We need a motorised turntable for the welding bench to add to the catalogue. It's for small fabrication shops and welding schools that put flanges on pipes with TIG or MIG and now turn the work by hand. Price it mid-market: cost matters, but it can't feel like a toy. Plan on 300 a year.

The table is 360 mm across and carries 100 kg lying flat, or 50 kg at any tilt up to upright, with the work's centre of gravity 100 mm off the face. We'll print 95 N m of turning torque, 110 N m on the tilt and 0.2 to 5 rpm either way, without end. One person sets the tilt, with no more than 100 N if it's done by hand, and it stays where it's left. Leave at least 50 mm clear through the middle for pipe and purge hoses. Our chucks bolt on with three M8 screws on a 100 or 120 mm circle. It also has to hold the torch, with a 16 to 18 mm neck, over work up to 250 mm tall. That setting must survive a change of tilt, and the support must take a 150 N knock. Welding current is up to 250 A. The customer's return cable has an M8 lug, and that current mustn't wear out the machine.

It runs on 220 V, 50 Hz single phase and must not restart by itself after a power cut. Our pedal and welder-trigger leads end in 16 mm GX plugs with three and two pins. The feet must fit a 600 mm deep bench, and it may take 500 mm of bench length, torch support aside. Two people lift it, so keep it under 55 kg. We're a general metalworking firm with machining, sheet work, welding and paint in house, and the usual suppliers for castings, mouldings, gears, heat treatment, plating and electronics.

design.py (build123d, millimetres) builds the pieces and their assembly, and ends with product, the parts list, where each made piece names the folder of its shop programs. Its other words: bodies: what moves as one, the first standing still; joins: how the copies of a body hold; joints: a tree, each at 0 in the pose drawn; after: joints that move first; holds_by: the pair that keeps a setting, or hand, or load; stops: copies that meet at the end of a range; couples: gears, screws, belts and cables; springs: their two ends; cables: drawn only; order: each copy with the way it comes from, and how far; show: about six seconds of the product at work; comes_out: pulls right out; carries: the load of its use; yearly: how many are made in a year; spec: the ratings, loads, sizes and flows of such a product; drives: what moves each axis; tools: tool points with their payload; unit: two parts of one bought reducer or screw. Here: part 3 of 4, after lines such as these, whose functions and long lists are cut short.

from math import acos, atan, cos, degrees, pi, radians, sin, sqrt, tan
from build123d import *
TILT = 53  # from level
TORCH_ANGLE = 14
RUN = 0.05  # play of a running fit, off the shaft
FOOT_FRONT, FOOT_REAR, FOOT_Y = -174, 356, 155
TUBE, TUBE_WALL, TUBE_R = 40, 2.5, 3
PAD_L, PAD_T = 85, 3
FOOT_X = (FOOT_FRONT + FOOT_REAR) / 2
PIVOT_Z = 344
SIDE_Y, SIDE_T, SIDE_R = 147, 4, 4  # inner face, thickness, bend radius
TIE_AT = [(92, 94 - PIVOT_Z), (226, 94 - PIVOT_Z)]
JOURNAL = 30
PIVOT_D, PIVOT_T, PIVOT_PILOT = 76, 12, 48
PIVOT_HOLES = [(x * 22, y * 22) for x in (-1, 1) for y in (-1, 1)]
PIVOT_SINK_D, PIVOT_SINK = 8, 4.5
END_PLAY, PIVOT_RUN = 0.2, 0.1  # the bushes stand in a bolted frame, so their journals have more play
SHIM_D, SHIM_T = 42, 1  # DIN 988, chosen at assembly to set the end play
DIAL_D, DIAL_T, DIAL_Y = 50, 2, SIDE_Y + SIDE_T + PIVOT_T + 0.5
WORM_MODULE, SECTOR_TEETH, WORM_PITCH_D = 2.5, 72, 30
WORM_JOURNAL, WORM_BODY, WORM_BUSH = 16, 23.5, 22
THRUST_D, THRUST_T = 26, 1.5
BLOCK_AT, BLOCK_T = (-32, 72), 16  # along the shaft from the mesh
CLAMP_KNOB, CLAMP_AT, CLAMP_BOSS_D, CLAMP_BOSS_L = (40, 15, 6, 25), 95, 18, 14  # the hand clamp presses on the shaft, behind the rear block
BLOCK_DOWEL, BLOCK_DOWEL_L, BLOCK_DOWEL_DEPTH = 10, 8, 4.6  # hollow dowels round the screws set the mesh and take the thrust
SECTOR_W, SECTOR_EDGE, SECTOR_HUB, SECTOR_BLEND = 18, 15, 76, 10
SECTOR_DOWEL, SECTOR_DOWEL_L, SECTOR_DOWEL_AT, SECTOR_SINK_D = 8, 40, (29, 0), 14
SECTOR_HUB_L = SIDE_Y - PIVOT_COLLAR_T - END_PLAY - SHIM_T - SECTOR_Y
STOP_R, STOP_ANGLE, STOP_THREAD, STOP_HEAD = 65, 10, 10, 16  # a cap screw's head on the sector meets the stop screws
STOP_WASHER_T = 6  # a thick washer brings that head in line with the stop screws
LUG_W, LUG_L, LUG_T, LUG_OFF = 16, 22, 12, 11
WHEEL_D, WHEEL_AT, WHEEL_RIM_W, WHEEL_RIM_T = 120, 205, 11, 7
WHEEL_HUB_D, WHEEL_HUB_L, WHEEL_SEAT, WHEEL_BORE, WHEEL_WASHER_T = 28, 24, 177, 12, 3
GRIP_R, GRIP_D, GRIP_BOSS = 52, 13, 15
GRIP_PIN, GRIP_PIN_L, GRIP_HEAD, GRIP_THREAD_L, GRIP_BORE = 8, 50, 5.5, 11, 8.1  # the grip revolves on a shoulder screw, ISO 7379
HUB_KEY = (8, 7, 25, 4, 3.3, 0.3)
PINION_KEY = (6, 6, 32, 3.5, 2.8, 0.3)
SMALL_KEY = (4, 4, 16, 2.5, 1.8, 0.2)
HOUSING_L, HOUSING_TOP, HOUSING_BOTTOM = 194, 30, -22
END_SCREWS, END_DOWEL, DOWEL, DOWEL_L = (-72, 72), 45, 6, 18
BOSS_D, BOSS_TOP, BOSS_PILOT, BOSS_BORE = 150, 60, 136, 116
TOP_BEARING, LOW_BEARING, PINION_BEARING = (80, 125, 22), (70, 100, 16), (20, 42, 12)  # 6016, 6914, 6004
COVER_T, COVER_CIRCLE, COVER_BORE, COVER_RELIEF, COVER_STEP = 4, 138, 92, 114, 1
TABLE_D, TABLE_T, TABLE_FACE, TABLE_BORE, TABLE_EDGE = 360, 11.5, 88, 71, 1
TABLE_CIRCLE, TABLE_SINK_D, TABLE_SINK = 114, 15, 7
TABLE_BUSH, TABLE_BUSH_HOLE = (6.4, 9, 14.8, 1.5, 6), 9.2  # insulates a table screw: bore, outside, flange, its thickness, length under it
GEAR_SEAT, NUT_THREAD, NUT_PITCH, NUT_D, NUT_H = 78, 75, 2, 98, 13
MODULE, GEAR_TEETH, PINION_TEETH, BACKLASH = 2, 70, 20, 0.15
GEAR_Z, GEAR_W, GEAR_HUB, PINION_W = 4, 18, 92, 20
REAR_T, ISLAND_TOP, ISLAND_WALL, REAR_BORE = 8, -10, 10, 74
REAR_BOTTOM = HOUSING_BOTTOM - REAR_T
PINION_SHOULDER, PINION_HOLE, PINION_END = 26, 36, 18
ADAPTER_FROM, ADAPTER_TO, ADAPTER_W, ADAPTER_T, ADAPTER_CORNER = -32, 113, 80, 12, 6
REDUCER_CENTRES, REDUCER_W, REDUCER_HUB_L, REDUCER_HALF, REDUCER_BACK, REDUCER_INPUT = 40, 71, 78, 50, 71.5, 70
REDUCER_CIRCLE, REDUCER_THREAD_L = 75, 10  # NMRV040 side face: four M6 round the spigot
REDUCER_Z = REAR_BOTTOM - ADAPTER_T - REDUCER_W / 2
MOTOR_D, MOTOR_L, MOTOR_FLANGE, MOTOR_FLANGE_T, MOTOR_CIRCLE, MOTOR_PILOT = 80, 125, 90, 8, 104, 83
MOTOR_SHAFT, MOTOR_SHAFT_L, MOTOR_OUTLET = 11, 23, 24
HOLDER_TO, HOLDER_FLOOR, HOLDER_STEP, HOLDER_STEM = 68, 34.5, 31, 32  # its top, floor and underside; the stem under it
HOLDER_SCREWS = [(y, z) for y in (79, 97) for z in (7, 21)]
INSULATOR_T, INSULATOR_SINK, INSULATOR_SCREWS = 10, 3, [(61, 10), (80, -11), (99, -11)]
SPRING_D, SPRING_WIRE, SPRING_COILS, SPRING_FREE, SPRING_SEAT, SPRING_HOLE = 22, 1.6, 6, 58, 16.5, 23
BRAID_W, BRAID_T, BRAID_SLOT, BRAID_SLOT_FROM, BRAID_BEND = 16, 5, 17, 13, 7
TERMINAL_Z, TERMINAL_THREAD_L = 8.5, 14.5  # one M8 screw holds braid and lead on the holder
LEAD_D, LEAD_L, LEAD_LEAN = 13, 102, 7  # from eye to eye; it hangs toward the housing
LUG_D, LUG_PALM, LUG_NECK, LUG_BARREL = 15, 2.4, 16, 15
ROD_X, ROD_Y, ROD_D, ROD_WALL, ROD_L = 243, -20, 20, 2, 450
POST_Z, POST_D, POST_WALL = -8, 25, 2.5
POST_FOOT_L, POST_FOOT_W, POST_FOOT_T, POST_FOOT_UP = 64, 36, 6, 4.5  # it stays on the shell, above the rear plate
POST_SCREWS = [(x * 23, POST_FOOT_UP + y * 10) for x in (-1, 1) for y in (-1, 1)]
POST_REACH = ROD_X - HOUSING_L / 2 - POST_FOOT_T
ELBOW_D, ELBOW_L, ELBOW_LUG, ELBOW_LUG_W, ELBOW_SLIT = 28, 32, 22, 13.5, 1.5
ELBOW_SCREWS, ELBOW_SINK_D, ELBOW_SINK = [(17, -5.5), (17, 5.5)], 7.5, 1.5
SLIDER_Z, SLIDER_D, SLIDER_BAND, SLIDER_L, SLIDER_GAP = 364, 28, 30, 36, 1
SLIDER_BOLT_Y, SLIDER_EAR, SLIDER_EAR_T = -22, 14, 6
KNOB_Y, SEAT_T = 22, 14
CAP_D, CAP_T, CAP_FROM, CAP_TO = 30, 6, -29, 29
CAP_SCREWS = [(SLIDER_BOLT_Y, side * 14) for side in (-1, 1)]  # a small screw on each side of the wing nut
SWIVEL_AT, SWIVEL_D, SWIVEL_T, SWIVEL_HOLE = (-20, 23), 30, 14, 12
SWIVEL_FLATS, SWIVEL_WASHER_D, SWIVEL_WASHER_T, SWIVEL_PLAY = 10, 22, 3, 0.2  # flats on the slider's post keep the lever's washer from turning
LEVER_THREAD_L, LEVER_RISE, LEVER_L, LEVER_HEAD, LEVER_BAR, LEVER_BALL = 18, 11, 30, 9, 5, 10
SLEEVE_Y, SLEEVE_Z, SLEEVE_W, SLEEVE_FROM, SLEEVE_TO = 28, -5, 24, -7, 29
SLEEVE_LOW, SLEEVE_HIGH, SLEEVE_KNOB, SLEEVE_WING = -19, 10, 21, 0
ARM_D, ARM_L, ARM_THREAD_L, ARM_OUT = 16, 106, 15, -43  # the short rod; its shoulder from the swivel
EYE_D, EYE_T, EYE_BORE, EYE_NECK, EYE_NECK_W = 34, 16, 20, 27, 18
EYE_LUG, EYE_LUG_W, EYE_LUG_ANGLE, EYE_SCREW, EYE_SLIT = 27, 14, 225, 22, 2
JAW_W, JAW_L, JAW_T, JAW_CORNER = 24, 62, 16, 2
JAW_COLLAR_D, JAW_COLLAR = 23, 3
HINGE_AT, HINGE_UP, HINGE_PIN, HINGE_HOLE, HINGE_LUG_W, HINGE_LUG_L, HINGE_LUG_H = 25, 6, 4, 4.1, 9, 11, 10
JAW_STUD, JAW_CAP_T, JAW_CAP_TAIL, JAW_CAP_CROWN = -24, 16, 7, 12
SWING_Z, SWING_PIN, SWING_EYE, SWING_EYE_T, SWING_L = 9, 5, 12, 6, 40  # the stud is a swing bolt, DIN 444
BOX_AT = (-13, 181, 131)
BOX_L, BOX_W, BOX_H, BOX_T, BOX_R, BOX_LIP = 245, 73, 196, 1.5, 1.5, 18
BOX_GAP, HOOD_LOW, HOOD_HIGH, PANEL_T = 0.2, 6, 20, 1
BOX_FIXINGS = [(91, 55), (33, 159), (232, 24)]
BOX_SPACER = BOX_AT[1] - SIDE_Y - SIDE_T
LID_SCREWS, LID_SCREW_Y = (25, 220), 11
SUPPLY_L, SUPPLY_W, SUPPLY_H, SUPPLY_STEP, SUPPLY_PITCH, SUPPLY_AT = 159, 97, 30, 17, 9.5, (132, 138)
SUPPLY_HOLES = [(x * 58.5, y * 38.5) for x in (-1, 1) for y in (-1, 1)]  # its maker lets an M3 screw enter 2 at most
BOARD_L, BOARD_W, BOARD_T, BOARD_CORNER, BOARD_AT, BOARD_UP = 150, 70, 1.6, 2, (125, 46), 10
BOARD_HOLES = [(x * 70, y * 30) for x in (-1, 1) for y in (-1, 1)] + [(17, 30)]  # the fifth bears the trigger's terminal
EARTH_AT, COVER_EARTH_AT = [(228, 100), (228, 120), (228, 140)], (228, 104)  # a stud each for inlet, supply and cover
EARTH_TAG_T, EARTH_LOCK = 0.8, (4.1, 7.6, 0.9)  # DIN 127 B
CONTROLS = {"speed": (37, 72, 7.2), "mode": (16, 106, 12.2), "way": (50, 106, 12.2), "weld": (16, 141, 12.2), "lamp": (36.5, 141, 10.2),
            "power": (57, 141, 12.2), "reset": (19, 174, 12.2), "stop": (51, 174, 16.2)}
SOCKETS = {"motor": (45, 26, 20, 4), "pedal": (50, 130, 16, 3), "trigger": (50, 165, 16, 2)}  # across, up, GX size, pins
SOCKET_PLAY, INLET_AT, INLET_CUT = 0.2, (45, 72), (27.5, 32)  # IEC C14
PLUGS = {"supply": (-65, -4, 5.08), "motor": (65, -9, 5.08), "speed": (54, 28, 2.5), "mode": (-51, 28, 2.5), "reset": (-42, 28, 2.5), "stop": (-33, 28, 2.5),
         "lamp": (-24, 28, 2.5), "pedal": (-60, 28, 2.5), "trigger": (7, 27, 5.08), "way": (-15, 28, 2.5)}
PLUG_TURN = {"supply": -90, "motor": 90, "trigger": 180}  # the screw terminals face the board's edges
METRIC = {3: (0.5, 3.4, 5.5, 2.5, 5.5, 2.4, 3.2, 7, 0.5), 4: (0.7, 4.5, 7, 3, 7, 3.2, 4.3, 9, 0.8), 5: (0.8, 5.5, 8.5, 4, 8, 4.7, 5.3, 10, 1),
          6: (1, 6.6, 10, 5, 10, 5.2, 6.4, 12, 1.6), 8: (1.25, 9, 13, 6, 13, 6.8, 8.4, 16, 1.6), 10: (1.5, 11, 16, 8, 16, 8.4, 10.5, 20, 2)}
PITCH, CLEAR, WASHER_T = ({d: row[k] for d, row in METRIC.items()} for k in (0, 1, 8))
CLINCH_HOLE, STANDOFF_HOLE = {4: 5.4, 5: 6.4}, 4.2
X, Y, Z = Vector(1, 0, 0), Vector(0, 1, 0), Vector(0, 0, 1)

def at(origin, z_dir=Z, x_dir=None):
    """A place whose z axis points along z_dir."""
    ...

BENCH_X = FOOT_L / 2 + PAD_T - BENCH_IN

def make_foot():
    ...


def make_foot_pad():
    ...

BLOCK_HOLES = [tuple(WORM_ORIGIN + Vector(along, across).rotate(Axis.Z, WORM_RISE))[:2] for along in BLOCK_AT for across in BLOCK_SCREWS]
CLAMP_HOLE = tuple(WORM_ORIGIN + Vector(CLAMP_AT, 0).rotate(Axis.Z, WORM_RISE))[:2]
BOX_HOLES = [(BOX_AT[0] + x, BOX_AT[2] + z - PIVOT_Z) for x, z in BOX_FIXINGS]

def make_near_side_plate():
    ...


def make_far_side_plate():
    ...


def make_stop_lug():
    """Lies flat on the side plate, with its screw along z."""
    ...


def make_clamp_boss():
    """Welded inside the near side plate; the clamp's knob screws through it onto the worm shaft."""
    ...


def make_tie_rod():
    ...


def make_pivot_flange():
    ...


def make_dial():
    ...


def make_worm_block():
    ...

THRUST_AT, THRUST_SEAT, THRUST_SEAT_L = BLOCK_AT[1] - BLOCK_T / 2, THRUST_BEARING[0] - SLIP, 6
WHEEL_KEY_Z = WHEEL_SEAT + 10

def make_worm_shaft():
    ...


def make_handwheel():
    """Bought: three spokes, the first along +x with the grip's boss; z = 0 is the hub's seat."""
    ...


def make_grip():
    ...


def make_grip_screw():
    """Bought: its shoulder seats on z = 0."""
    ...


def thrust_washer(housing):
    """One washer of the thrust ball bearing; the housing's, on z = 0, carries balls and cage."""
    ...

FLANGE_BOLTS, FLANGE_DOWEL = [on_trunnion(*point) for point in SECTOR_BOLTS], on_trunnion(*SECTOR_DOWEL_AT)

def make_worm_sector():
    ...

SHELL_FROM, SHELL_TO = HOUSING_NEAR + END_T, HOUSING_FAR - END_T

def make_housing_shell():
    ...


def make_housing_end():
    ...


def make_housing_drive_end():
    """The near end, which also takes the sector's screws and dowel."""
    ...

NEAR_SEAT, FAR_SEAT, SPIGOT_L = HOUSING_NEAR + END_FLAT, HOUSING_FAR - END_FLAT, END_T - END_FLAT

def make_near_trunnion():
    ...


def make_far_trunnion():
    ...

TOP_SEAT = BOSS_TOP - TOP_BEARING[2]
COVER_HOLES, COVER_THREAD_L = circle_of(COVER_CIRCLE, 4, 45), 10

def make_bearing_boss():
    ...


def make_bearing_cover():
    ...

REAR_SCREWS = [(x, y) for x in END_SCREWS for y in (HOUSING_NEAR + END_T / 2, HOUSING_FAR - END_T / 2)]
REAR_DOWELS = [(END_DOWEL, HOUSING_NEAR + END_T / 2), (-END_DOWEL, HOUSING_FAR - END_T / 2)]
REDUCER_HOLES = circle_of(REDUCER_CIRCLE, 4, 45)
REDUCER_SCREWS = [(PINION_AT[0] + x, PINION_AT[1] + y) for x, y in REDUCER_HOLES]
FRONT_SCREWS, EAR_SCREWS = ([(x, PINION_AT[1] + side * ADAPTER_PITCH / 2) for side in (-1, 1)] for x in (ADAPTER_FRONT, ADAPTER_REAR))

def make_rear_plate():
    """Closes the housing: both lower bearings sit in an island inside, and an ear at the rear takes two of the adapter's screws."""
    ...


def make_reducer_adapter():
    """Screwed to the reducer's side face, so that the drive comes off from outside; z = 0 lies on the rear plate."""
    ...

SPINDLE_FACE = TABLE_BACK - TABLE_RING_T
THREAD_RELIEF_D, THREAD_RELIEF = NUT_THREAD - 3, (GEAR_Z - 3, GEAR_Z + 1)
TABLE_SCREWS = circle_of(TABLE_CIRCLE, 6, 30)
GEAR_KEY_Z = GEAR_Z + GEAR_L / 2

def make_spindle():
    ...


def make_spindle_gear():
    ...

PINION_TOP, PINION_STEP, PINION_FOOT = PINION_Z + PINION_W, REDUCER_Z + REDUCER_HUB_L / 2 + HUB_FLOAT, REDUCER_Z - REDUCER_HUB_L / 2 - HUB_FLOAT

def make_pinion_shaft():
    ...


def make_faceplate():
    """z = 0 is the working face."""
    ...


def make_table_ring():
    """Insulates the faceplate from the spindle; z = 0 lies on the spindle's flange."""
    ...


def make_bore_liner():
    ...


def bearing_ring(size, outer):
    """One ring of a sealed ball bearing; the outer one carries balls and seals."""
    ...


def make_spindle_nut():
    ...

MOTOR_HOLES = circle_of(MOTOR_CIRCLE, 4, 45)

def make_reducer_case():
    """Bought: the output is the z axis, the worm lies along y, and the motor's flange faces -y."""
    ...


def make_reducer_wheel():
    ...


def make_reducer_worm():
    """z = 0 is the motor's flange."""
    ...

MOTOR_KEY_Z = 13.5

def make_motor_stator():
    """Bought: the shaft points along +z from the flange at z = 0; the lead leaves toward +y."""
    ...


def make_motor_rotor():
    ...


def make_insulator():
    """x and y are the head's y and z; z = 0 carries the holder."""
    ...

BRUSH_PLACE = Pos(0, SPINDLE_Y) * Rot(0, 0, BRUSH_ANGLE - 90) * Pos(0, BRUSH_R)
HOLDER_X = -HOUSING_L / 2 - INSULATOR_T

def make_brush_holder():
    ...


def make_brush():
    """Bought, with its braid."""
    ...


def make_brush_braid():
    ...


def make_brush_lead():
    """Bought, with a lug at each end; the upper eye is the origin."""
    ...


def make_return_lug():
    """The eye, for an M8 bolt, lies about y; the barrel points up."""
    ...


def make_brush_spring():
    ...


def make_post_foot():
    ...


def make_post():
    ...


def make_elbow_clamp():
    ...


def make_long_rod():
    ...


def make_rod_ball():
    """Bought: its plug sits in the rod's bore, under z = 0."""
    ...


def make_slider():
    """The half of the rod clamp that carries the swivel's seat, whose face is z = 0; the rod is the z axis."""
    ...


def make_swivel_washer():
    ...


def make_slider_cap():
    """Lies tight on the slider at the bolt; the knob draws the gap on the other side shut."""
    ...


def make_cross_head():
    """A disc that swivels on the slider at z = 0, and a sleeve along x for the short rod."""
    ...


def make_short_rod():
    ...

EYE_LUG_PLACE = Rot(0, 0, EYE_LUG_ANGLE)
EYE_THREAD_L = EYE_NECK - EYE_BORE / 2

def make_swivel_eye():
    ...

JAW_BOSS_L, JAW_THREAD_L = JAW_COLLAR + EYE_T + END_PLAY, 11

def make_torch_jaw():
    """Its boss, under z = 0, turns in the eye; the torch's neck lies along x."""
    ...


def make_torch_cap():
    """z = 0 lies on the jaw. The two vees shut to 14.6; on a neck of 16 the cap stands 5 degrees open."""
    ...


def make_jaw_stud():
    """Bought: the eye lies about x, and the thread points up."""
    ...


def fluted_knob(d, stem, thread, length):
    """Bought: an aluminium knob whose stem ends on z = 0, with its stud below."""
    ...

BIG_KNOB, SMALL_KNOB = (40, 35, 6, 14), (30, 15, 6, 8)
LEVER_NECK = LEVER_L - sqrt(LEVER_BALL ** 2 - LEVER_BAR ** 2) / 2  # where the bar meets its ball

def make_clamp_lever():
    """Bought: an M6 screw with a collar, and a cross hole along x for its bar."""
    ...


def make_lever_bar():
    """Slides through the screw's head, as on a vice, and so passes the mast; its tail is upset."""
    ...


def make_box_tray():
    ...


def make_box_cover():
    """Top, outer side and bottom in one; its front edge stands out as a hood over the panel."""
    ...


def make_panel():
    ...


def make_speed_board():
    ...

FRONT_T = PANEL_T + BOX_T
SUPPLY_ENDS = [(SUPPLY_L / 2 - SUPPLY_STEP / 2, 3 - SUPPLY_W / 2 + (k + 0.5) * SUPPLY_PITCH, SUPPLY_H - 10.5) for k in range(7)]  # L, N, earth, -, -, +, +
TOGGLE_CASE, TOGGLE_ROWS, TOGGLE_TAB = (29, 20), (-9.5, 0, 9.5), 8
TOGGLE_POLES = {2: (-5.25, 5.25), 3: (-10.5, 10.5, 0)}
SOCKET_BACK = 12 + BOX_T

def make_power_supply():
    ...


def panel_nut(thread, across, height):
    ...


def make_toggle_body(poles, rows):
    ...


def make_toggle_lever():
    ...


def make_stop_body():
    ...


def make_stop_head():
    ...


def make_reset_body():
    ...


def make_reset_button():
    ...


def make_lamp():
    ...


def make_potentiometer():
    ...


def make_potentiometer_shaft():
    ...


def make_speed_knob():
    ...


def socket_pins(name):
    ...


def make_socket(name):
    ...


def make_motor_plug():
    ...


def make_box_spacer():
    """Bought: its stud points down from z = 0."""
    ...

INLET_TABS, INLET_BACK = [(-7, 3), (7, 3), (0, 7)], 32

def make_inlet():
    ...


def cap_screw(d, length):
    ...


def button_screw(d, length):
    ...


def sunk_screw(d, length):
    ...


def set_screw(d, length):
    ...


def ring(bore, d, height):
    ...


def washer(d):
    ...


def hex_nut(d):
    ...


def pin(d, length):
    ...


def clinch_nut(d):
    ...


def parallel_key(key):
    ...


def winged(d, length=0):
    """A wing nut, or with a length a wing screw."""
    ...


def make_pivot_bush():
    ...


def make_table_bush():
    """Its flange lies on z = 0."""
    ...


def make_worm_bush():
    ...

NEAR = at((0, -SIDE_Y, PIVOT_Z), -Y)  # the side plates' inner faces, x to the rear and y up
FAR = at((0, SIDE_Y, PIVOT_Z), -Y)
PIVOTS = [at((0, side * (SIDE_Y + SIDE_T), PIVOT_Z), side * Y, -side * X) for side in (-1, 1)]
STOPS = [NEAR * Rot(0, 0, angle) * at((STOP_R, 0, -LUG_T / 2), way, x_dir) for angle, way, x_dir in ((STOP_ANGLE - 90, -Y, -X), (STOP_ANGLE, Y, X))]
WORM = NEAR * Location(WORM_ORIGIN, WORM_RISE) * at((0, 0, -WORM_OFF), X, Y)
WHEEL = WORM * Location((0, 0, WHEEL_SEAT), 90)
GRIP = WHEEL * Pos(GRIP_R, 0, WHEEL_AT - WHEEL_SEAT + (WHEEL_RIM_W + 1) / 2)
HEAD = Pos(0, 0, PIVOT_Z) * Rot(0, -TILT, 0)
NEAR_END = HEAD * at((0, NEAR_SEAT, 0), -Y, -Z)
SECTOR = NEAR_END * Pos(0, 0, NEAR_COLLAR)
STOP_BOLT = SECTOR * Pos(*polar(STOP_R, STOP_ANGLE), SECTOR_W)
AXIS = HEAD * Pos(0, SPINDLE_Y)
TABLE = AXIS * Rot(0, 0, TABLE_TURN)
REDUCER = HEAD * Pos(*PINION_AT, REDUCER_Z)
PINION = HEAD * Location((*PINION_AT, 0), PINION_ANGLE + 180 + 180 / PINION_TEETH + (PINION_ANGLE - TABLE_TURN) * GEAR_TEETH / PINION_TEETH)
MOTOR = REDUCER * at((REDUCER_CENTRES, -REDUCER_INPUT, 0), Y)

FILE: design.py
RETURN = HEAD * at((HOLDER_X, 0, 0), X)
BRUSH = HEAD * BRUSH_PLACE
TERMINAL = BRUSH * at((HOLDER_STEM / 2 + BRAID_T + LUG_PALM, 0, TERMINAL_Z), X)
LEAD = BRUSH * Location((HOLDER_STEM / 2 + BRAID_T + LUG_PALM / 2, 0, TERMINAL_Z), 90) * Rot(0, LEAD_LEAN, 0)
POST_FOOT = HEAD * at((HOUSING_L / 2, ROD_Y, POST_Z), X)
ELBOW = HEAD * Pos(ROD_X, ROD_Y, POST_Z)
SLIDER = HEAD * Pos(ROD_X, ROD_Y, SLIDER_Z)
CROSS = SLIDER * Pos(*SWIVEL_AT)
LEVER = CROSS * Location((0, 0, SWIVEL_T + SWIVEL_WASHER_T), 180)
ARM = CROSS * at((ARM_OUT, SLEEVE_Y, SLEEVE_Z), X)
EYE = CROSS * at((ARM_OUT - EYE_NECK, SLEEVE_Y, SLEEVE_Z), -Y)
JAW = EYE * Location((0, 0, EYE_T / 2 + JAW_COLLAR), TORCH_ANGLE)
BOX = Pos(*BOX_AT)
SUPPLY = BOX * at((SUPPLY_AT[0], BOX_T, SUPPLY_AT[1]), Y)
BOARD = BOX * at((BOARD_AT[0], BOARD_UP, BOARD_AT[1]), Y, -X)
CONTROL = {name: BOX * at((-PANEL_T, y, z), -X, -Y) for name, (y, z, hole) in CONTROLS.items()}
SOCKET = {name: BOX * at((BOX_L, y, z), X) for name, (y, z, d, pins) in SOCKETS.items()}
INLET = BOX * at((BOX_L, *INLET_AT), X)
EARTHS = [*[BOX * at((x, 0, z), Y) for x, z in EARTH_AT], BOX * at((COVER_EARTH_AT[0], BOX_W + BOX_GAP + BOX_T, COVER_EARTH_AT[1]), -Y)]
LID = [BOX * at((x, LID_SCREW_Y, z), way) for z, way in ((BOX_H, Z), (0, -Z)) for x in LID_SCREWS]

if __name__ == "__main__":
    assembly = Compound(children=[
        *[Pos(FOOT_X, side * FOOT_Y, PAD_T + TUBE / 2) * make_foot() for side in (-1, 1)],  # Foot
        *[Location((FOOT_X + end * BENCH_X, side * FOOT_Y, 0), 90 + end * 90) * make_foot_pad() for side in (-1, 1) for end in (-1, 1)],  # Foot pad
        NEAR * make_near_side_plate(),  # Near side plate-1
        FAR * make_far_side_plate(),  # Far side plate-1
        *[place * Pos(0, 0, LUG_OFF) * make_stop_lug() for place in STOPS],  # Stop lug
        NEAR * Pos(*CLAMP_HOLE, -CLAMP_BOSS_L) * make_clamp_boss(),  # Clamp boss-1
        *[place * Pos(0, 0, STOP_HEAD / 2 + 25) * set_screw(6, 25) for place in STOPS],  # Stop screw
        *[NEAR * Pos(x, y, -SIDE_Y) * make_tie_rod() for x, y in TIE_AT],  # Tie rod
        *[at((x, side * (SIDE_Y + SIDE_T), PIVOT_Z + z), side * Y) * washer(10) for side in (-1, 1) for x, z in TIE_AT],  # Tie washer
        *[at((x, side * (SIDE_Y + SIDE_T + WASHER_T[10]), PIVOT_Z + z), side * Y) * cap_screw(10, 25) for side in (-1, 1) for x, z in TIE_AT],  # Tie screw
        *[place * make_pivot_flange() for place in PIVOTS],  # Pivot flange
        *[place * at((0, 0, -SIDE_T), -Z) * make_pivot_bush() for place in PIVOTS],  # Pivot bush
        *[place * Pos(x, y, PIVOT_T - PIVOT_SINK) * cap_screw(4, 12) for place in PIVOTS for x, y in PIVOT_HOLES],  # Pivot screw
        *[WORM * Location((0, 0, along), 180) * make_worm_block() for along in BLOCK_AT],  # Worm block
        *[WORM * Pos(0, 0, along - BLOCK_T / 2) * make_worm_bush() for along in BLOCK_AT],  # Worm bush
        WORM * Pos(0, 0, BLOCK_AT[0] + BLOCK_T / 2) * ring(WORM_JOURNAL + 0.2, THRUST_D, THRUST_T),  # Thrust washer-1
        WORM * at((0, 0, THRUST_AT), -Z) * thrust_washer(True),  # Thrust bearing housing washer-1
        WORM * at((0, 0, THRUST_AT), -Z) * thrust_washer(False),  # Thrust bearing shaft washer-1
        *[NEAR * Pos(x, y, -BLOCK_DOWEL_DEPTH + 0.4) * ring(8.2, BLOCK_DOWEL, BLOCK_DOWEL_L) for x, y in BLOCK_HOLES],  # Block dowel
        *[NEAR * Pos(x, y, SIDE_T) * washer(8) for x, y in BLOCK_HOLES],  # Block washer
        *[NEAR * Pos(x, y, SIDE_T + WASHER_T[8]) * cap_screw(8, 18) for x, y in BLOCK_HOLES],  # Block screw
        WORM * make_worm_shaft(),  # Worm shaft-1
        WORM * at((0, WHEEL_BORE / 2 - SMALL_KEY[3], WHEEL_KEY_Z), Y, Z) * parallel_key(SMALL_KEY),  # Small key-1
        WHEEL * make_handwheel(),  # Handwheel-1
        WHEEL * Pos(0, 0, WHEEL_HUB_L) * ring(4.3, 16, WHEEL_WASHER_T),  # Wheel washer-1
        WHEEL * Pos(0, 0, WHEEL_HUB_L + WHEEL_WASHER_T) * cap_screw(4, 12),  # Wheel screw-1
        GRIP * Pos(0, 0, END_PLAY / 2) * make_grip(),  # Grip-1
        GRIP * make_grip_screw(),  # Grip screw-1
        WORM * at((0, (WORM_JOURNAL - RUN) / 2 + CLAMP_KNOB[3], CLAMP_AT), Y) * fluted_knob(*CLAMP_KNOB),  # Clamp knob-1
        HEAD * make_housing_shell(),  # Housing shell-1
        HEAD * at((0, SHELL_FROM, 0), -Y, X) * make_housing_drive_end(),  # Housing drive end-1
        HEAD * at((0, SHELL_TO, 0), Y, -X) * make_housing_end(),  # Housing end-1
        AXIS * make_bearing_boss(),  # Bearing boss-1
        NEAR_END * make_near_trunnion(),  # Near trunnion-1
        HEAD * at((0, FAR_SEAT, 0), Y) * make_far_trunnion(),  # Far trunnion-1
        NEAR_END * Pos(*FLANGE_DOWEL, -SPIGOT_L) * pin(SECTOR_DOWEL, SECTOR_DOWEL_L),  # Sector dowel-1
        SECTOR * make_worm_sector(),  # Worm sector-1
        *[SECTOR * Pos(x, y, SECTOR_W) * cap_screw(8, 40) for x, y in FLANGE_BOLTS],  # Sector screw
        STOP_BOLT * ring(*METRIC[STOP_THREAD][6:8], STOP_WASHER_T),  # Stop washer-1
        STOP_BOLT * Pos(0, 0, STOP_WASHER_T) * cap_screw(STOP_THREAD, 25),  # Stop bolt-1
        SECTOR * Pos(0, 0, SECTOR_HUB_L) * ring(JOURNAL + 0.1, SHIM_D, SHIM_T),  # Pivot shim-1
        HEAD * at((0, -DIAL_Y, 0), -Y) * make_dial(),  # Dial-1
        HEAD * at((0, -DIAL_Y - DIAL_T, 0), -Y) * washer(6),  # Dial washer-1
        HEAD * at((0, -DIAL_Y - DIAL_T - WASHER_T[6], 0), -Y) * cap_screw(6, 12),  # Dial screw-1
        AXIS * Pos(0, 0, TOP_SEAT) * bearing_ring(TOP_BEARING, True),  # Top bearing outer ring-1
        AXIS * Pos(0, 0, TOP_SEAT) * bearing_ring(TOP_BEARING, False),  # Top bearing inner ring-1
        AXIS * Pos(0, 0, BOSS_TOP) * make_bearing_cover(),  # Bearing cover-1
        *[AXIS * Pos(x, y, BOSS_TOP + COVER_T) * sunk_screw(5, 12) for x, y in COVER_HOLES],  # Cover screw
        TABLE * make_spindle(),  # Spindle-1
        TABLE * at((GEAR_SEAT / 2 - HUB_KEY[3], 0, GEAR_KEY_Z), X, Z) * parallel_key(HUB_KEY),  # Hub key-1
        TABLE * Pos(0, 0, GEAR_Z) * make_spindle_gear(),  # Spindle gear-1
        TABLE * Pos(0, 0, GEAR_Z - NUT_H) * make_spindle_nut(),  # Spindle nut-1
        AXIS * Pos(0, 0, ISLAND_TOP - LOW_BEARING[2]) * bearing_ring(LOW_BEARING, True),  # Low bearing outer ring-1
        AXIS * Pos(0, 0, ISLAND_TOP - LOW_BEARING[2]) * bearing_ring(LOW_BEARING, False),  # Low bearing inner ring-1
        TABLE * Pos(0, 0, TABLE_FACE) * make_faceplate(),  # Faceplate-1
        TABLE * Pos(0, 0, SPINDLE_FACE) * make_table_ring(),  # Table ring-1
        TABLE * make_bore_liner(),  # Bore liner-1
        *[TABLE * Pos(x, y, TABLE_FACE - TABLE_SINK) * make_table_bush() for x, y in TABLE_SCREWS],  # Table bush
        *[TABLE * Pos(x, y, TABLE_FACE - TABLE_SINK + TABLE_BUSH[3]) * button_screw(6, 16) for x, y in TABLE_SCREWS],  # Table screw
        HEAD * make_rear_plate(),  # Rear plate-1
        *[HEAD * Pos(x, y, REAR_BOTTOM) * pin(DOWEL, DOWEL_L) for x, y in REAR_DOWELS],  # Dowel
        *[HEAD * at((x, y, REAR_BOTTOM), -Z) * cap_screw(6, 18) for x, y in REAR_SCREWS],  # Rear screw
        PINION * Pos(0, 0, ISLAND_TOP - PINION_BEARING[2]) * bearing_ring(PINION_BEARING, True),  # Pinion bearing outer ring-1
        PINION * Pos(0, 0, ISLAND_TOP - PINION_BEARING[2]) * bearing_ring(PINION_BEARING, False),  # Pinion bearing inner ring-1
        PINION * make_pinion_shaft(),  # Pinion shaft-1
        PINION * at((PINION_END / 2 - PINION_KEY[3], 0, REDUCER_Z), X, Z) * parallel_key(PINION_KEY),  # Pinion key-1
        REDUCER * make_reducer_case(),  # Reducer case-1
        PINION * Pos(0, 0, REDUCER_Z) * make_reducer_wheel(),  # Reducer wheel-1
        MOTOR * make_reducer_worm(),  # Reducer worm-1
        HEAD * Pos(0, 0, REAR_BOTTOM) * make_reducer_adapter(),  # Reducer adapter-1
        *[HEAD * Pos(x, y, REAR_BOTTOM) * sunk_screw(6, 20) for x, y in REDUCER_SCREWS],  # Reducer screw
        *[HEAD * at((x, y, REAR_BOTTOM - ADAPTER_T), -Z) * cap_screw(6, 20) for x, y in FRONT_SCREWS],  # Adapter screw
        *[HEAD * Pos(x, y, HOUSING_BOTTOM) * cap_screw(6, 18) for x, y in EAR_SCREWS],  # Ear screw
        PINION * at((0, 0, PINION_FOOT), -Z) * ring(6.4, 25, 1.5),  # Pinion washer-1
        PINION * at((0, 0, PINION_FOOT - 1.5), -Z) * cap_screw(6, 12),  # Pinion screw-1
        MOTOR * make_motor_stator(),  # Motor stator-1
        MOTOR * make_motor_rotor(),  # Motor rotor-1
        MOTOR * at((MOTOR_SHAFT / 2 - SMALL_KEY[3], 0, MOTOR_KEY_Z), X, Z) * parallel_key(SMALL_KEY),  # Small key-2
        *[MOTOR * at((x, y, -MOTOR_FLANGE_T), -Z) * cap_screw(6, 18) for x, y in MOTOR_HOLES],  # Motor screw
        RETURN * make_insulator(),  # Insulator-1
        BRUSH * make_brush_holder(),  # Brush holder-1
        *[RETURN * Pos(x, y, INSULATOR_T - INSULATOR_SINK) * sunk_screw(4, 16) for x, y in HOLDER_SCREWS],  # Holder screw
        *[RETURN * at((x, y, 0), -Z) * washer(5) for x, y in INSULATOR_SCREWS],  # Insulator washer
        *[RETURN * at((x, y, -WASHER_T[5]), -Z) * cap_screw(5, 16) for x, y in INSULATOR_SCREWS],  # Insulator screw
        BRUSH * make_brush(),  # Brush-1
        BRUSH * make_brush_braid(),  # Brush braid-1
        BRUSH * Pos(0, 0, SPRING_SEAT) * make_brush_spring(),  # Brush spring-1
        LEAD * make_brush_lead(),  # Brush lead-1
        *[LEAD * place * make_return_lug() for place in (Pos(0, 0, -LEAD_L), Rot(180, 0, 0))],  # Return lug
        TERMINAL * washer(8),  # Terminal washer-1
        TERMINAL * Pos(0, 0, WASHER_T[8]) * ring(8.1, 14.8, 2),  # Terminal lock washer-1
        TERMINAL * Pos(0, 0, WASHER_T[8] + 2) * cap_screw(8, 22),  # Terminal screw-1
        POST_FOOT * make_post_foot(),  # Post foot-1
        *[POST_FOOT * Pos(x, y, POST_FOOT_T) * cap_screw(5, 12) for x, y in POST_SCREWS],  # Post screw
        ELBOW * Pos(-POST_REACH, 0) * make_post(),  # Post-1
        ELBOW * make_elbow_clamp(),  # Elbow clamp-1
        *[ELBOW * at((x, ELBOW_SINK - ELBOW_LUG_W / 2, z), -Y) * cap_screw(4, 12) for x, z in ELBOW_SCREWS],  # Elbow screw

        ELBOW * Pos(0, 0, -ELBOW_L / 2) * make_long_rod(),  # Long rod-1
        ELBOW * Pos(0, 0, ROD_L - ELBOW_L / 2) * make_rod_ball(),  # Rod ball-1
        SLIDER * make_slider(),  # Slider-1
        SLIDER * make_slider_cap(),  # Slider cap-1
        *[SLIDER * at((CAP_T, y, z), X) * button_screw(3, 6) for y, z in CAP_SCREWS],  # Slider cap screw
        SLIDER * at((-SLIDER_EAR_T, SLIDER_BOLT_Y, 0), -X) * sunk_screw(5, 20),  # Slider bolt-1
        SLIDER * at((CAP_T, SLIDER_BOLT_Y, 0), X, Z) * winged(5),  # Wing nut-1
        SLIDER * at((CAP_T, KNOB_Y, -SEAT_T / 2), X) * fluted_knob(*BIG_KNOB),  # Big knob-1
        CROSS * make_cross_head(),  # Cross head-1
        CROSS * Pos(0, 0, SWIVEL_T) * make_swivel_washer(),  # Swivel washer-1
        LEVER * make_clamp_lever(),  # Clamp lever-1
        LEVER * at((0, 0, LEVER_RISE), X) * make_lever_bar(),  # Lever bar-1
        CROSS * at((SLEEVE_KNOB, SLEEVE_Y, SLEEVE_Z - (ARM_D - RUN) / 2 - SMALL_KNOB[3]), -Z) * fluted_knob(*SMALL_KNOB),  # Small knob-1
        CROSS * at((SLEEVE_WING, SLEEVE_Y, SLEEVE_Z + (ARM_D - RUN) / 2 + 8), Z) * winged(4, 8),  # Wing screw-1
        ARM * make_short_rod(),  # Short rod-1
        EYE * make_swivel_eye(),  # Swivel eye-1
        EYE * EYE_LUG_PLACE * at((EYE_SCREW, -EYE_LUG_W / 2, 0), -Y) * cap_screw(4, 20),  # Eye bolt-1
        EYE * EYE_LUG_PLACE * at((EYE_SCREW, EYE_LUG_W / 2, 0), Y, Z) * winged(4),  # Eye wing nut-1
        JAW * make_torch_jaw(),  # Torch jaw-1
        JAW * at((0, 0, -JAW_BOSS_L), -Z) * ring(5.3, 25, 1.5),  # Jaw washer-1
        JAW * at((0, 0, -JAW_BOSS_L - 1.5), -Z) * button_screw(5, 10),  # Jaw screw-1
        JAW * Pos(0, 0, JAW_T) * make_torch_cap(),  # Torch cap-1
        JAW * at((-JAW_W / 2, HINGE_AT, JAW_T + HINGE_UP), X) * pin(HINGE_PIN, JAW_W),  # Hinge pin-1
        JAW * Pos(0, JAW_STUD, SWING_Z) * make_jaw_stud(),  # Jaw stud-1
        JAW * at((-JAW_W / 2, JAW_STUD, SWING_Z), X) * pin(SWING_PIN, JAW_W),  # Swing pin-1
        JAW * Pos(0, JAW_STUD, JAW_T + JAW_CAP_TAIL) * winged(5),  # Wing nut-2
        BOX * make_box_tray(),  # Box tray-1
        BOX * make_box_cover(),  # Box cover-1
        BOX * at((-PANEL_T, 0, 0), X) * make_panel(),  # Panel-1
        *[BOX * at((x, BOX_T, z), Y) * clinch_nut(5) for x, z in BOX_FIXINGS],  # Box nut
        *[BOX * at((x, 0, z), -Y) * make_box_spacer() for x, z in BOX_FIXINGS],  # Box spacer
        *[FAR * Pos(x, y) * button_screw(5, 12) for x, y in BOX_HOLES],  # Box screw
        *[place * at((0, 0, -BOX_T), -Z) * clinch_nut(4) for place in LID],  # Lid nut
        *[place * Pos(0, 0, BOX_T + BOX_GAP * (k > 1)) * button_screw(4, 8) for k, place in enumerate(LID)],  # Lid screw
        SUPPLY * make_power_supply(),  # Power supply-1
        *[SUPPLY * at((x, y, -BOX_T), -Z) * washer(3) for x, y in SUPPLY_HOLES],  # Supply washer
        *[SUPPLY * at((x, y, -BOX_T - WASHER_T[3]), -Z) * button_screw(3, 4) for x, y in SUPPLY_HOLES],  # Supply screw
        *[BOARD * Pos(x, y, -BOARD_UP) * ring(3, STANDOFF_HOLE, BOARD_UP) for x, y in BOARD_HOLES],  # Standoff
        BOARD * make_speed_board(),  # Speed board-1
        *[BOARD * Pos(x, y, BOARD_T) * button_screw(3, 6) for x, y in BOARD_HOLES],  # Board screw
        *[place * pin(4, 12) for place in EARTHS],  # Earth stud
        *[place * Pos(0, 0, BOX_T) * ring(4.3, 8, EARTH_TAG_T) for place in EARTHS],  # Earth tag
        *[place * Pos(0, 0, BOX_T + EARTH_TAG_T) * ring(*EARTH_LOCK) for place in EARTHS],  # Earth lock washer
        *[place * Pos(0, 0, BOX_T + EARTH_TAG_T + EARTH_LOCK[2]) * hex_nut(4) for place in EARTHS],  # Earth nut
        *[CONTROL[name] * make_toggle_body(2, TOGGLE_ROWS[:2]) for name in ("power", "mode", "weld")],  # On-off switch
        *[CONTROL[name] * make_toggle_lever() for name in ("power", "mode", "weld")],  # On-off lever
        CONTROL["way"] * make_toggle_body(3, TOGGLE_ROWS),  # Reversing switch-1
        CONTROL["way"] * make_toggle_lever(),  # Reversing lever-1
        *[CONTROL[name] * panel_nut(12, 14, 2.5) for name in ("power", "mode", "weld", "way")],  # Toggle nut
        CONTROL["stop"] * make_stop_body(),  # Stop button-1
        CONTROL["stop"] * make_stop_head(),  # Stop button head-1
        CONTROL["stop"] * at((0, 0, -FRONT_T), -Z) * panel_nut(16, 19, 2.5),  # Stop button nut-1
        CONTROL["reset"] * make_reset_body(),  # Reset button-1
        CONTROL["reset"] * make_reset_button(),  # Reset button cap-1
        CONTROL["reset"] * at((0, 0, -FRONT_T), -Z) * panel_nut(12, 14, 3),  # Reset button nut-1
        CONTROL["lamp"] * make_lamp(),  # Pilot lamp-1
        CONTROL["lamp"] * at((0, 0, -FRONT_T), -Z) * panel_nut(10, 13, 2),  # Pilot lamp nut-1
        CONTROL["speed"] * make_potentiometer(),  # Potentiometer-1
        CONTROL["speed"] * make_potentiometer_shaft(),  # Potentiometer shaft-1
        CONTROL["speed"] * panel_nut(7, 10, 2),  # Potentiometer nut-1
        CONTROL["speed"] * Pos(0, 0, 1) * make_speed_knob(),  # Speed knob-1
        SOCKET["motor"] * make_socket("motor"),  # Motor socket-1
        SOCKET["pedal"] * make_socket("pedal"),  # Pedal socket-1
        SOCKET["trigger"] * make_socket("trigger"),  # Trigger socket-1
        *[SOCKET[name] * panel_nut(16, 18, 2) for name in ("pedal", "trigger")],  # Socket nut
        SOCKET["motor"] * panel_nut(20, 23, 2),  # Motor socket nut-1
        SOCKET["motor"] * make_motor_plug(),  # Motor plug-1
        INLET * make_inlet(),  # Mains inlet-1
    ])


def spot(place, *point):
    return [round(v, 3) for v in (place * Pos(*point)).position]


def way(place, direction=Z):
    return [round(v, 6) for v in (place * Pos(direction)).position - place.position]


def copies(name, count, first=1):
    return [f"{name}-{k}" for k in range(first, first + count)]


def made(name, material, finish, **more):
    return {name: {"folder": name.lower().replace(" ", "_"), "material": material, "finish": finish, **more}}


def unit(sold_as, material, finish, grams, *threads):
    return {"bought": sold_as, "material": material, "finish": finish, "grams": grams, **({"threads": list(threads)} if threads else {})}


def thread(male, d, start, end, pitch=None):
    start, end = ([0, 0, p] if isinstance(p, (int, float)) else list(p) for p in (start, end))
    return {"male": male, "d": d, "pitch": pitch or PITCH[d], "from": start, "to": end}


def put(names, direction=None, travel=40):
    step = {"put": [names] if isinstance(names, str) else names}
    return {**step, "from": list(direction), "travel": travel} if direction is not None else step


def put_along(names, *moves):
    """Straight moves from the place outward, each a direction and a length."""
    return {**put(names), "path": [[v * length for v in direction] for direction, length in moves]}


def group(name, *steps):
    return {"group": name, "steps": list(steps)}


def tab(control, x, y, depth):
    return spot(CONTROL[control], x, y, -depth), X


def toggle_tab(control, pole, row):
    return tab(control, TOGGLE_POLES[3 if control == "way" else 2][pole], TOGGLE_ROWS[row], FRONT_T + TOGGLE_CASE[1] + TOGGLE_TAB)


def pad(plug, number):
    x, y, pitch = PLUGS[plug]
    return spot(BOARD * Location((x, y, BOARD_T), PLUG_TURN.get(plug, 0)), number * pitch, 0, 0), Y


def socket_tab(socket, number):
    return spot(SOCKET[socket], *socket_pins(socket)[number], -SOCKET_BACK), -X


def earth_tag(number):
    return spot(EARTHS[number], -3.9, 0, BOX_T + EARTH_TAG_T), Vector(way(EARTHS[number], Z - X))


def supply_screw(number):
    return spot(SUPPLY, *SUPPLY_ENDS[number]), Y


def inlet_tab(number):
    return spot(INLET, *INLET_TABS[number], -INLET_BACK), -X


def wire(d, colour, start, end, *between):
    """A wire in the control box; each end is a terminal and the way in which the wire leaves it."""
    stops = [["frame", start[0], list(start[1])], *[["frame", spot(BOX, *point), list(heading)] for point, heading in between], ["frame", end[0], list(-end[1])]]
    return {"d": d, "finish": f"{colour} plastic", "through": stops}


STEEL, BRIGHT, ALLOY = "mild steel S235", "free-cutting steel 11SMnPb30", "aluminium 6061-T6"
BLACK, BLACKENED, MATT = "#26272a paint", "blackened steel", "aluminium"
REDUCER_NAME = "worm gearbox reducer NMRV040, 100:1, 18 mm hollow output, 29 N m, square input flange for 90 mm frame motors (83 spigot, 104 circle, 11 shaft)"
MOTOR_NAME = "permanent-magnet DC motor 24 V 120 W, 6.3 A, 1750 rpm, 0.65 N m, 90 mm flange"
BRUSH_NAME = "copper-graphite welding earth brush 32 x 50 x 40, 300 A, with 50 mm2 flat braid for M8"
LEAD_NAME, THRUST_NAME = "earth strap 50 mm2, 275 A continuous, with two M8 lugs", "axial ball bearing 51103 (17 x 30 x 9), greased"
LEVER_NAME = "tommy screw M6 x 18 with sliding ball-ended bar"
ON_OFF, REVERSING = "two-pole bat-handle switch, on-off, 15 A 250 V, M12 bush", "three-pole bat-handle motor reversing switch, on-off-on, 20 A 24 V DC, M12 bush"
STOP_NAME, RESET_NAME = "round-bodied emergency stop with solder tabs, 30 mm mushroom, 16 mm hole, 1 NC, 3 A", "panel push button 12 mm, momentary, raised, 2 A"
LAMP_NAME, POT_NAME = "panel indicator lamp 10 mm, LED, 24 V DC, green", "rotary potentiometer 16 mm, 10k linear, 6 mm shaft, M7"
STANDARD = {
    "Stop screw": "ISO4026 M6x25", "Stop bolt": "ISO4762 M10x25", "Tie washer": "ISO7089 M10", "Tie screw": "ISO4762 M10x25",
    "Pivot screw": "ISO4762 M4x12", "Block washer": "ISO7089 M8", "Block screw": "ISO4762 M8x18", "Wheel screw": "ISO4762 M4x12",
    "Sector screw": "ISO4762 M8x40", "Sector dowel": "ISO2338 8x40", "Terminal washer": "ISO7089 M8", "Terminal screw": "ISO4762 M8x22",
    "Dial washer": "ISO7089 M6", "Dial screw": "ISO4762 M6x12", "Cover screw": "ISO10642 M5x12", "Table screw": "ISO7380 M6x16",
    "Dowel": "ISO2338 6x18", "Rear screw": "ISO4762 M6x18", "Reducer screw": "ISO10642 M6x20", "Adapter screw": "ISO4762 M6x20", "Ear screw": "ISO4762 M6x18",
    "Pinion screw": "ISO4762 M6x12", "Motor screw": "ISO4762 M6x18", "Insulator washer": "ISO7089 M5",
    "Holder screw": "ISO10642 M4x16", "Insulator screw": "ISO4762 M5x16", "Post screw": "ISO4762 M5x12", "Elbow screw": "ISO4762 M4x12",
    "Slider bolt": "ISO10642 M5x20", "Slider cap screw": "ISO7380 M3x6", "Wing nut": "DIN315 M5", "Eye bolt": "ISO4762 M4x20", "Eye wing nut": "DIN315 M4", "Jaw screw": "ISO7380 M5x10",
    "Hinge pin": "ISO2338 4x24", "Swing pin": "ISO2338 5x24", "Box nut": "CLINCH M5", "Box screw": "ISO7380 M5x12", "Lid nut": "CLINCH M4", "Lid screw": "ISO7380 M4x8",
    "Supply washer": "ISO7089 M3", "Supply screw": "ISO7380 M3x4", "Standoff": "STANDOFF M3x10", "Board screw": "ISO7380 M3x6",
    "Earth stud": "STUD M4x12", "Earth nut": "ISO4032 M4"}
BEARINGS = {"Top": ("sealed ball bearing 6016-2RS, 80 x 125 x 22", 590, 270), "Low": ("sealed ball bearing 6914-2RS, 70 x 100 x 16", 230, 110),
            "Pinion": ("BEARING 6004", 47, 22)}

# Directions of the head and of the worm shaft
REARWARD, TABLEWARD, WORMWARD = (Vector(way(place, direction)) for place, direction in ((HEAD, X), (HEAD, Z), (WORM, Z)))
GEAR_RATIO = GEAR_TEETH / PINION_TEETH
TILT_RANGE = [-TILT, 90 - TILT]
HEIGHT_RANGE = [-238, POST_Z - ELBOW_L / 2 + ROD_L - SLIDER_L / 2 - SLIDER_Z]  # up to the rubber ball
SWIVEL_RANGE, REACH_RANGE, CAP_RANGE = [-1.1, 100.1], [-30.2, 70], [0, 90]
LEVER_RANGE, LEVER_SLACK, BAR_RANGE = [0, 102.4], 60, [LEVER_HEAD / 2 - LEVER_NECK, 0]
NUT_SLACK, NUT_OFF, SWING_RANGE, SWING_OPEN = 3 * 360, 36 * 360, [0, 117.7], 90

TORCH_CLAMP = ["Torch jaw-1", "Jaw washer-1", "Jaw screw-1", "Swing pin-1"]
TORCH_ARM = ["Short rod-1", "Swivel eye-1", "Eye bolt-1", "Eye wing nut-1"]
TORCH_CROSS = ["Cross head-1", "Small knob-1", "Wing screw-1"]
TORCH_SLIDER = ["Slider-1", "Slider cap-1", *copies("Slider cap screw", 2), "Slider bolt-1", "Wing nut-1", "Big knob-1", "Swivel washer-1"]

product = {
    "name": "Welding positioner, 360 mm table, 100 kg",
    "yearly": 300,
    "pieces": {
        **made("Foot", STEEL, BLACK), **made("Foot pad", STEEL, BLACK), **made("Near side plate", STEEL, BLACK), **made("Far side plate", STEEL, BLACK),
        **made("Stop lug", STEEL, BLACK), **made("Clamp boss", STEEL, BLACK), **made("Tie rod", BRIGHT, BLACKENED), **made("Pivot flange", BRIGHT, BLACKENED),
        **made("Dial", "aluminium 5052-H32", MATT), **made("Worm block", STEEL, BLACKENED), **made("Worm shaft", "steel C45", BLACKENED),
        **made("Grip", BRIGHT, "chrome"), **made("Worm sector", "cast iron", BLACKENED),
        **made("Housing shell", STEEL, BLACK), **made("Housing end", STEEL, BLACK), **made("Housing drive end", STEEL, BLACK),
        **made("Bearing boss", "structural steel S355", BLACK),
        **made("Near trunnion", "structural steel S355", BLACKENED), **made("Far trunnion", "structural steel S355", BLACKENED),
        **made("Bearing cover", STEEL, BLACKENED), **made("Rear plate", ALLOY, BLACK), **made("Reducer adapter", STEEL, BLACKENED),
        **made("Spindle", "steel C45", BLACKENED, threads=[thread(True, NUT_THREAD, ISLAND_TOP, THREAD_RELIEF[0], NUT_PITCH)]),
        **made("Spindle gear", "steel C45", "steel"), **made("Pinion shaft", "alloy steel 42CrMo4", "steel"), **made("Faceplate", STEEL, BLACKENED),
        **made("Table ring", "phenolic laminate", "black plastic"), **made("Bore liner", "phenolic laminate", "black plastic"),
        **made("Insulator", "phenolic laminate", "black plastic"), **made("Brush holder", ALLOY, MATT), **made("Brush spring", "stainless steel 304", "stainless steel"),
        **made("Post foot", STEEL, BLACK), **made("Post", STEEL, BLACK), **made("Elbow clamp", STEEL, BLACK), **made("Long rod", STEEL, "chrome"),
        **made("Slider", ALLOY, MATT), **made("Slider cap", ALLOY, MATT), **made("Cross head", ALLOY, MATT), **made("Swivel washer", STEEL, "zinc steel"),
        **made("Short rod", BRIGHT, "chrome", threads=[thread(True, 8, -ARM_THREAD_L, -2.5)]),
        **made("Swivel eye", ALLOY, MATT, threads=[thread(False, 8, (EYE_NECK, 0, 0), (EYE_NECK - EYE_THREAD_L, 0, 0))]),
        **made("Torch jaw", ALLOY, MATT), **made("Torch cap", ALLOY, MATT),
        **made("Box tray", "steel DC01", BLACK), **made("Box cover", "steel DC01", BLACK), **made("Panel", "ABS", "#d6d6d6 plastic"),
        **made("Speed board", "FR4", "green plastic"),
        **{name: {"bought": size, "finish": "zinc steel"} for name, size in STANDARD.items()},
        **{f"{name} bearing {side} ring": unit(sold_as, "bearing steel", "ground steel", grams)
           for name, (sold_as, *masses) in BEARINGS.items() for side, grams in zip(("outer", "inner"), masses)},
        "Pivot bush": unit("flanged sintered bush 30 x 38 x 20, flange 46 x 4", "sintered bronze", "bronze", 70),
        "Worm bush": unit("sintered bronze bush 16 x 22 x 16", "sintered bronze", "bronze", 19),
        "Table bush": unit("flanged insulating bush 6.4 x 9 x 7.5, flange 14.8 x 1.5, glass-epoxy", "glass-epoxy", "black plastic", 0.8),
        "Pivot shim": unit("shim ring 30 x 42 x 1, steel, DIN 988", "steel", "steel", 5.3),
        "Thrust washer": unit("bronze thrust washer 16 x 26 x 1.5", "bronze", "bronze", 4),
        "Thrust bearing housing washer": unit(THRUST_NAME, "bearing steel", "ground steel", 16),
        "Thrust bearing shaft washer": unit(THRUST_NAME, "bearing steel", "ground steel", 10),
        "Block dowel": unit("hollow dowel 10 x 8.2 x 8, for an M8 screw", "steel", "bright steel", 1.6),
        "Grip screw": unit("shoulder screw 8 x 50, M6, ISO 7379, 12.9", "alloy steel 12.9", "zinc steel", 27, thread(True, 6, -GRIP_THREAD_L, -2.6)),
        "Hub key": unit("parallel key DIN6885 A 8 x 7 x 25, steel C45", "steel C45", "bright steel", 10),
        "Pinion key": unit("parallel key DIN6885 A 6 x 6 x 32, steel C45", "steel C45", "bright steel", 8.6),
        "Small key": unit("parallel key DIN6885 A 4 x 4 x 16, steel C45", "steel C45", "bright steel", 1.9),
        "Handwheel": unit("spoked handwheel 120, 12 mm keyed bore, M6 for a grip", "cast iron", "chrome", 400,
                          thread(False, 6, (GRIP_R, 0, WHEEL_AT - WHEEL_SEAT + 6), (GRIP_R, 0, WHEEL_AT - WHEEL_SEAT - 6))),
        "Stop washer": unit("steel spacer washer for M10, 10.5 x 20 x 6", "steel", "zinc steel", 10.7),
        "Wheel washer": unit("shaft-end washer 4.3 x 16 x 3", "steel", "zinc steel", 4.4),
        "Pinion washer": unit("penny washer M6 x 25", "steel", "zinc steel", 5.4),
        "Jaw washer": unit("penny washer M5 x 25", "steel", "zinc steel", 5.5),
        "Spindle nut": unit("slotted shaft nut KM15, DIN 981, M75x2, 98 x 13", "steel", "zinc steel", 300, thread(False, NUT_THREAD, 0, NUT_H, NUT_PITCH)),
        "Reducer case": unit(REDUCER_NAME, "aluminium", MATT, 1500,
                             *[thread(False, 6, (x, y, REDUCER_W / 2), (x, y, REDUCER_W / 2 - REDUCER_THREAD_L)) for x, y in REDUCER_HOLES],
                             *[thread(False, 6, (REDUCER_CENTRES + x, -REDUCER_INPUT, y), (REDUCER_CENTRES + x, 10 - REDUCER_INPUT, y)) for x, y in MOTOR_HOLES]),
        "Reducer wheel": unit(REDUCER_NAME, "bronze", "bronze", 580),
        "Reducer worm": unit(REDUCER_NAME, "hardened steel", "ground steel", 220),
        "Motor stator": unit(MOTOR_NAME, "steel", BLACK, 1900),
        "Motor rotor": unit(MOTOR_NAME, "steel", "steel", 1000),
        "Brush": unit(BRUSH_NAME, "copper-graphite", "copper", 335),
        "Brush braid": unit(BRUSH_NAME, "copper", "copper", 37),
        "Brush lead": unit(LEAD_NAME, "copper in rubber", "black rubber", 26),
        "Return lug": unit(LEAD_NAME, "copper", "tinned", 12),
        "Terminal lock washer": unit("spring lock washer M8, DIN 127 B, 8.1 x 14.8 x 2", "zinc steel", "zinc steel", 1.6),
        "Big knob": unit("fluted aluminium knob 40 with M6 stud", "aluminium", MATT, 48, thread(True, 6, -BIG_KNOB[3], 0)),
        "Small knob": unit("fluted aluminium knob 30 with M6 stud", "aluminium", MATT, 22, thread(True, 6, -SMALL_KNOB[3], 0)),
        "Clamp knob": unit("fluted aluminium knob 40 with brass-tipped M6 x 25 stud", "aluminium", MATT, 42, thread(True, 6, -CLAMP_KNOB[3], 0)),
        "Rod ball": unit("rubber ball 35 with ribbed plug for a 16 mm bore", "rubber", "black rubber", 29),
        "Clamp lever": unit(LEVER_NAME, "steel", "chrome", 13, thread(True, 6, -LEVER_THREAD_L, 0)),
        "Lever bar": unit(LEVER_NAME, "steel", "chrome", 9),
        "Wing screw": unit("wing screw M4 x 8, DIN 316, zinc steel", "steel", "zinc steel", 3.3, thread(True, 4, -8, 0)),
        "Jaw stud": unit("swing bolt DIN 444 M5 x 40, threaded to the eye", "steel", "zinc steel", 9, thread(True, 5, 8, SWING_L)),
        "Box spacer": unit("hexagon pillar M5 x 30 with an 8 mm stud, 8 across flats", "brass", "nickel", 14,
                           thread(True, 5, -8, -1.2), thread(False, 5, BOX_SPACER, BOX_SPACER - 10)),
        "Earth tag": unit("ring terminal M4 for earth wires", "copper", "tinned", 0.3),
        "Earth lock washer": unit("spring lock washer M4, DIN 127 B, 4.1 x 7.6 x 0.9", "zinc steel", "zinc steel", 0.2),
        "Power supply": unit("enclosed power supply 24 V 150 W, 6.5 A, 159 x 97 x 30", "aluminium", MATT, 480,
                             *[thread(False, 3, (x, y, 0), (x, y, 3)) for x, y in SUPPLY_HOLES]),
        "On-off switch": unit(ON_OFF, "brass and thermoset", "black plastic", 24, thread(True, 12, -2, 9.5, 1)),
        "On-off lever": unit(ON_OFF, "brass", "chrome", 3.5),
        "Reversing switch": unit(REVERSING, "brass and thermoset", "black plastic", 36, thread(True, 12, -2, 9.5, 1)),
        "Reversing lever": unit(REVERSING, "brass", "chrome", 3.5),
        "Toggle nut": unit("panel nut M12x1, 14 across flats", "brass", "nickel", 1.2, thread(False, 12, 0, 2.5, 1)),
        "Stop button": unit(STOP_NAME, "pa6", "yellow plastic", 10, thread(True, 16, -10, 0, 1)),
        "Stop button head": unit(STOP_NAME, "pa6", "red plastic", 6),
        "Stop button nut": unit("hex lock nut M16x1, 19 across flats, 2.5 high", "brass", "nickel", 2.3, thread(False, 16, 0, 2.5, 1)),
        "Reset button": unit(RESET_NAME, "stainless steel 304", "stainless steel", 5, thread(True, 12, -12, 0, 0.75)),
        "Reset button cap": unit(RESET_NAME, "stainless steel 304", "stainless steel", 1),
        "Reset button nut": unit("panel nut M12x0.75, 14 across flats", "brass", "nickel", 1.1, thread(False, 12, 0, 3, 0.75)),
        "Pilot lamp": unit(LAMP_NAME, "brass", "green plastic", 8, thread(True, 10, -20, 0, 0.75)),
        "Pilot lamp nut": unit("panel nut M10x0.75, 13 across flats", "brass", "nickel", 1.2, thread(False, 10, 0, 2, 0.75)),
        "Potentiometer": unit(POT_NAME, "zinc steel", "zinc steel", 6.5, thread(True, 7, -2, 4.5, 0.75)),
        "Potentiometer shaft": unit(POT_NAME, "aluminium", MATT, 1.3),
        "Potentiometer nut": unit("panel nut M7x0.75, 10 across flats", "brass", "nickel", 0.8, thread(False, 7, 0, 2, 0.75)),
        "Speed knob": unit("push-on control knob 15 x 16, 6 mm shaft, aluminium", "aluminium", MATT, 5.5),
        **{f"{name.capitalize()} socket": unit(f"GX aviation connector, {d} mm panel socket, {pins} pins", "zinc alloy", "nickel", d - 2, thread(True, d, -BOX_T, 10, 1))
           for name, (y, z, d, pins) in SOCKETS.items()},
        "Socket nut": unit("panel nut M16x1, 18 across flats", "brass", "nickel", 1.4, thread(False, 16, 0, 2, 1)),
        "Motor socket nut": unit("panel nut M20x1, 23 across flats", "brass", "nickel", 2.4, thread(False, 20, 0, 2, 1)),
        "Motor plug": unit("GX aviation plug GX20-4, 4 contacts of 10 A, two for each pole, 20 A", "zinc alloy", "nickel", 40, thread(False, 20, 3, 10, 1)),
        "Mains inlet": unit("IEC appliance inlet C14, 10 A, with 3.15 A slow fuse, snap-in for 1.5 mm", "pa6", "black plastic", 17),
    },
    "bodies": {
        "frame": ["Near side plate-1", "Far side plate-1"],
        "handwheel": ["Worm shaft-1", "Small key-1", "Handwheel-1", "Wheel washer-1", "Wheel screw-1", "Grip screw-1", "Thrust bearing shaft washer-1"],
        "grip": ["Grip-1"],
        "head": ["Housing shell-1", "Housing drive end-1", "Housing end-1", "Bearing boss-1", "Near trunnion-1", "Far trunnion-1",
                 "Worm sector-1", "Sector dowel-1", *copies("Sector screw", 4),
                 "Stop washer-1", "Stop bolt-1", "Pivot shim-1", "Reducer adapter-1", *copies("Adapter screw", 2), *copies("Ear screw", 2), *copies("Insulator washer", 3),
                 "Dial-1", "Dial washer-1", "Dial screw-1", *[f"{name} bearing outer ring-1" for name in BEARINGS], "Bearing cover-1", *copies("Cover screw", 4),
                 "Rear plate-1", *copies("Dowel", 2), *copies("Rear screw", 4), "Reducer case-1", *copies("Reducer screw", 4), "Motor stator-1", *copies("Motor screw", 4),
                 "Insulator-1", "Brush holder-1", *copies("Holder screw", 4), *copies("Insulator screw", 3), "Brush-1", "Brush braid-1", "Brush spring-1",
                 "Brush lead-1", *copies("Return lug", 2), "Terminal washer-1", "Terminal lock washer-1", "Terminal screw-1",
                 "Post foot-1", *copies("Post screw", 4), "Post-1", "Elbow clamp-1", *copies("Elbow screw", 2), "Long rod-1", "Rod ball-1"],
        "table": ["Spindle-1", "Hub key-1", "Spindle gear-1", "Spindle nut-1", "Top bearing inner ring-1", "Low bearing inner ring-1", "Faceplate-1", *copies("Table screw", 6),
                  "Table ring-1", "Bore liner-1", *copies("Table bush", 6)],
        "pinion": ["Pinion shaft-1", "Pinion key-1", "Pinion bearing inner ring-1", "Reducer wheel-1", "Pinion washer-1", "Pinion screw-1"],
        "rotor": ["Motor rotor-1", "Small key-2", "Reducer worm-1"],
        "slider": TORCH_SLIDER, "cross head": TORCH_CROSS, "torch arm": TORCH_ARM, "torch clamp": TORCH_CLAMP,
        "torch cap": ["Torch cap-1", "Hinge pin-1"], "torch bolt": ["Jaw stud-1"], "torch nut": ["Wing nut-2"],
        "clamp lever": ["Clamp lever-1"], "lever bar": ["Lever bar-1"], "speed knob": ["Potentiometer shaft-1", "Speed knob-1"],
    },
    "joins": [
        # MAG welds, before coating
        *[[f"Foot pad-{k}", f"Foot-{(k + 1) // 2}", "weld"] for k in range(1, 5)], ["Near side plate-1", "Foot-1", "weld"], ["Far side plate-1", "Foot-2", "weld"],
        *[[lug, "Near side plate-1", "weld"] for lug in copies("Stop lug", 2)], ["Clamp boss-1", "Near side plate-1", "weld"],
        *[[part, "Housing shell-1", "weld"] for part in ("Housing drive end-1", "Housing end-1", "Bearing boss-1")],
        ["Post-1", "Post foot-1", "weld"], ["Elbow clamp-1", "Post-1", "weld"],
        *[[f"{bush}-{k}", f"{seat}-{k}", "press"] for bush, seat in (("Pivot bush", "Pivot flange"), ("Worm bush", "Worm block")) for k in (1, 2)],
        *[[f"Block dowel-{k}", f"Worm block-{(k + 1) // 2}", "press"] for k in range(1, 5)],
        *[[part, "Housing drive end-1", "press"] for part in ("Dowel-1", "Sector dowel-1")], *[[part, "Housing end-1", "press"] for part in ("Dowel-2", "Far trunnion-1")],
        ["Earth stud-4", "Box cover-1", "press"], ["Hinge pin-1", "Torch cap-1", "press"], ["Swing pin-1", "Torch jaw-1", "press"],
        ["Speed knob-1", "Potentiometer shaft-1", "press"],
        ["Top bearing inner ring-1", "Spindle-1", "press"], ["Low bearing inner ring-1", "Spindle-1", "press"],
        ["Pinion bearing inner ring-1", "Pinion shaft-1", "press"], ["Pinion bearing outer ring-1", "Rear plate-1", "press"],
        *[[part, "Box tray-1", "press"] for part in (*copies("Box nut", 3), *copies("Lid nut", 4), *copies("Standoff", 5), *copies("Earth stud", 3))],
        ["Mains inlet-1", "Box tray-1", "snap"], ["Long rod-1", "Elbow clamp-1", "clamp"], ["Rod ball-1", "Long rod-1", "press"],
    ],
    # Locked with compound, as they turn or shake: stop bolt and stop screws (medium, so that they can be set), grip, wheel, pinion, table,
    "joints": [
        {"name": "handwheel", "type": "hinge", "on": "frame", "moves": "handwheel", "at": spot(WORM, 0, 0, 0), "axis": list(-WORMWARD),
         "range": [angle * SECTOR_TEETH for angle in TILT_RANGE], "holds_by": ["Clamp knob-1", "Worm shaft-1"]},
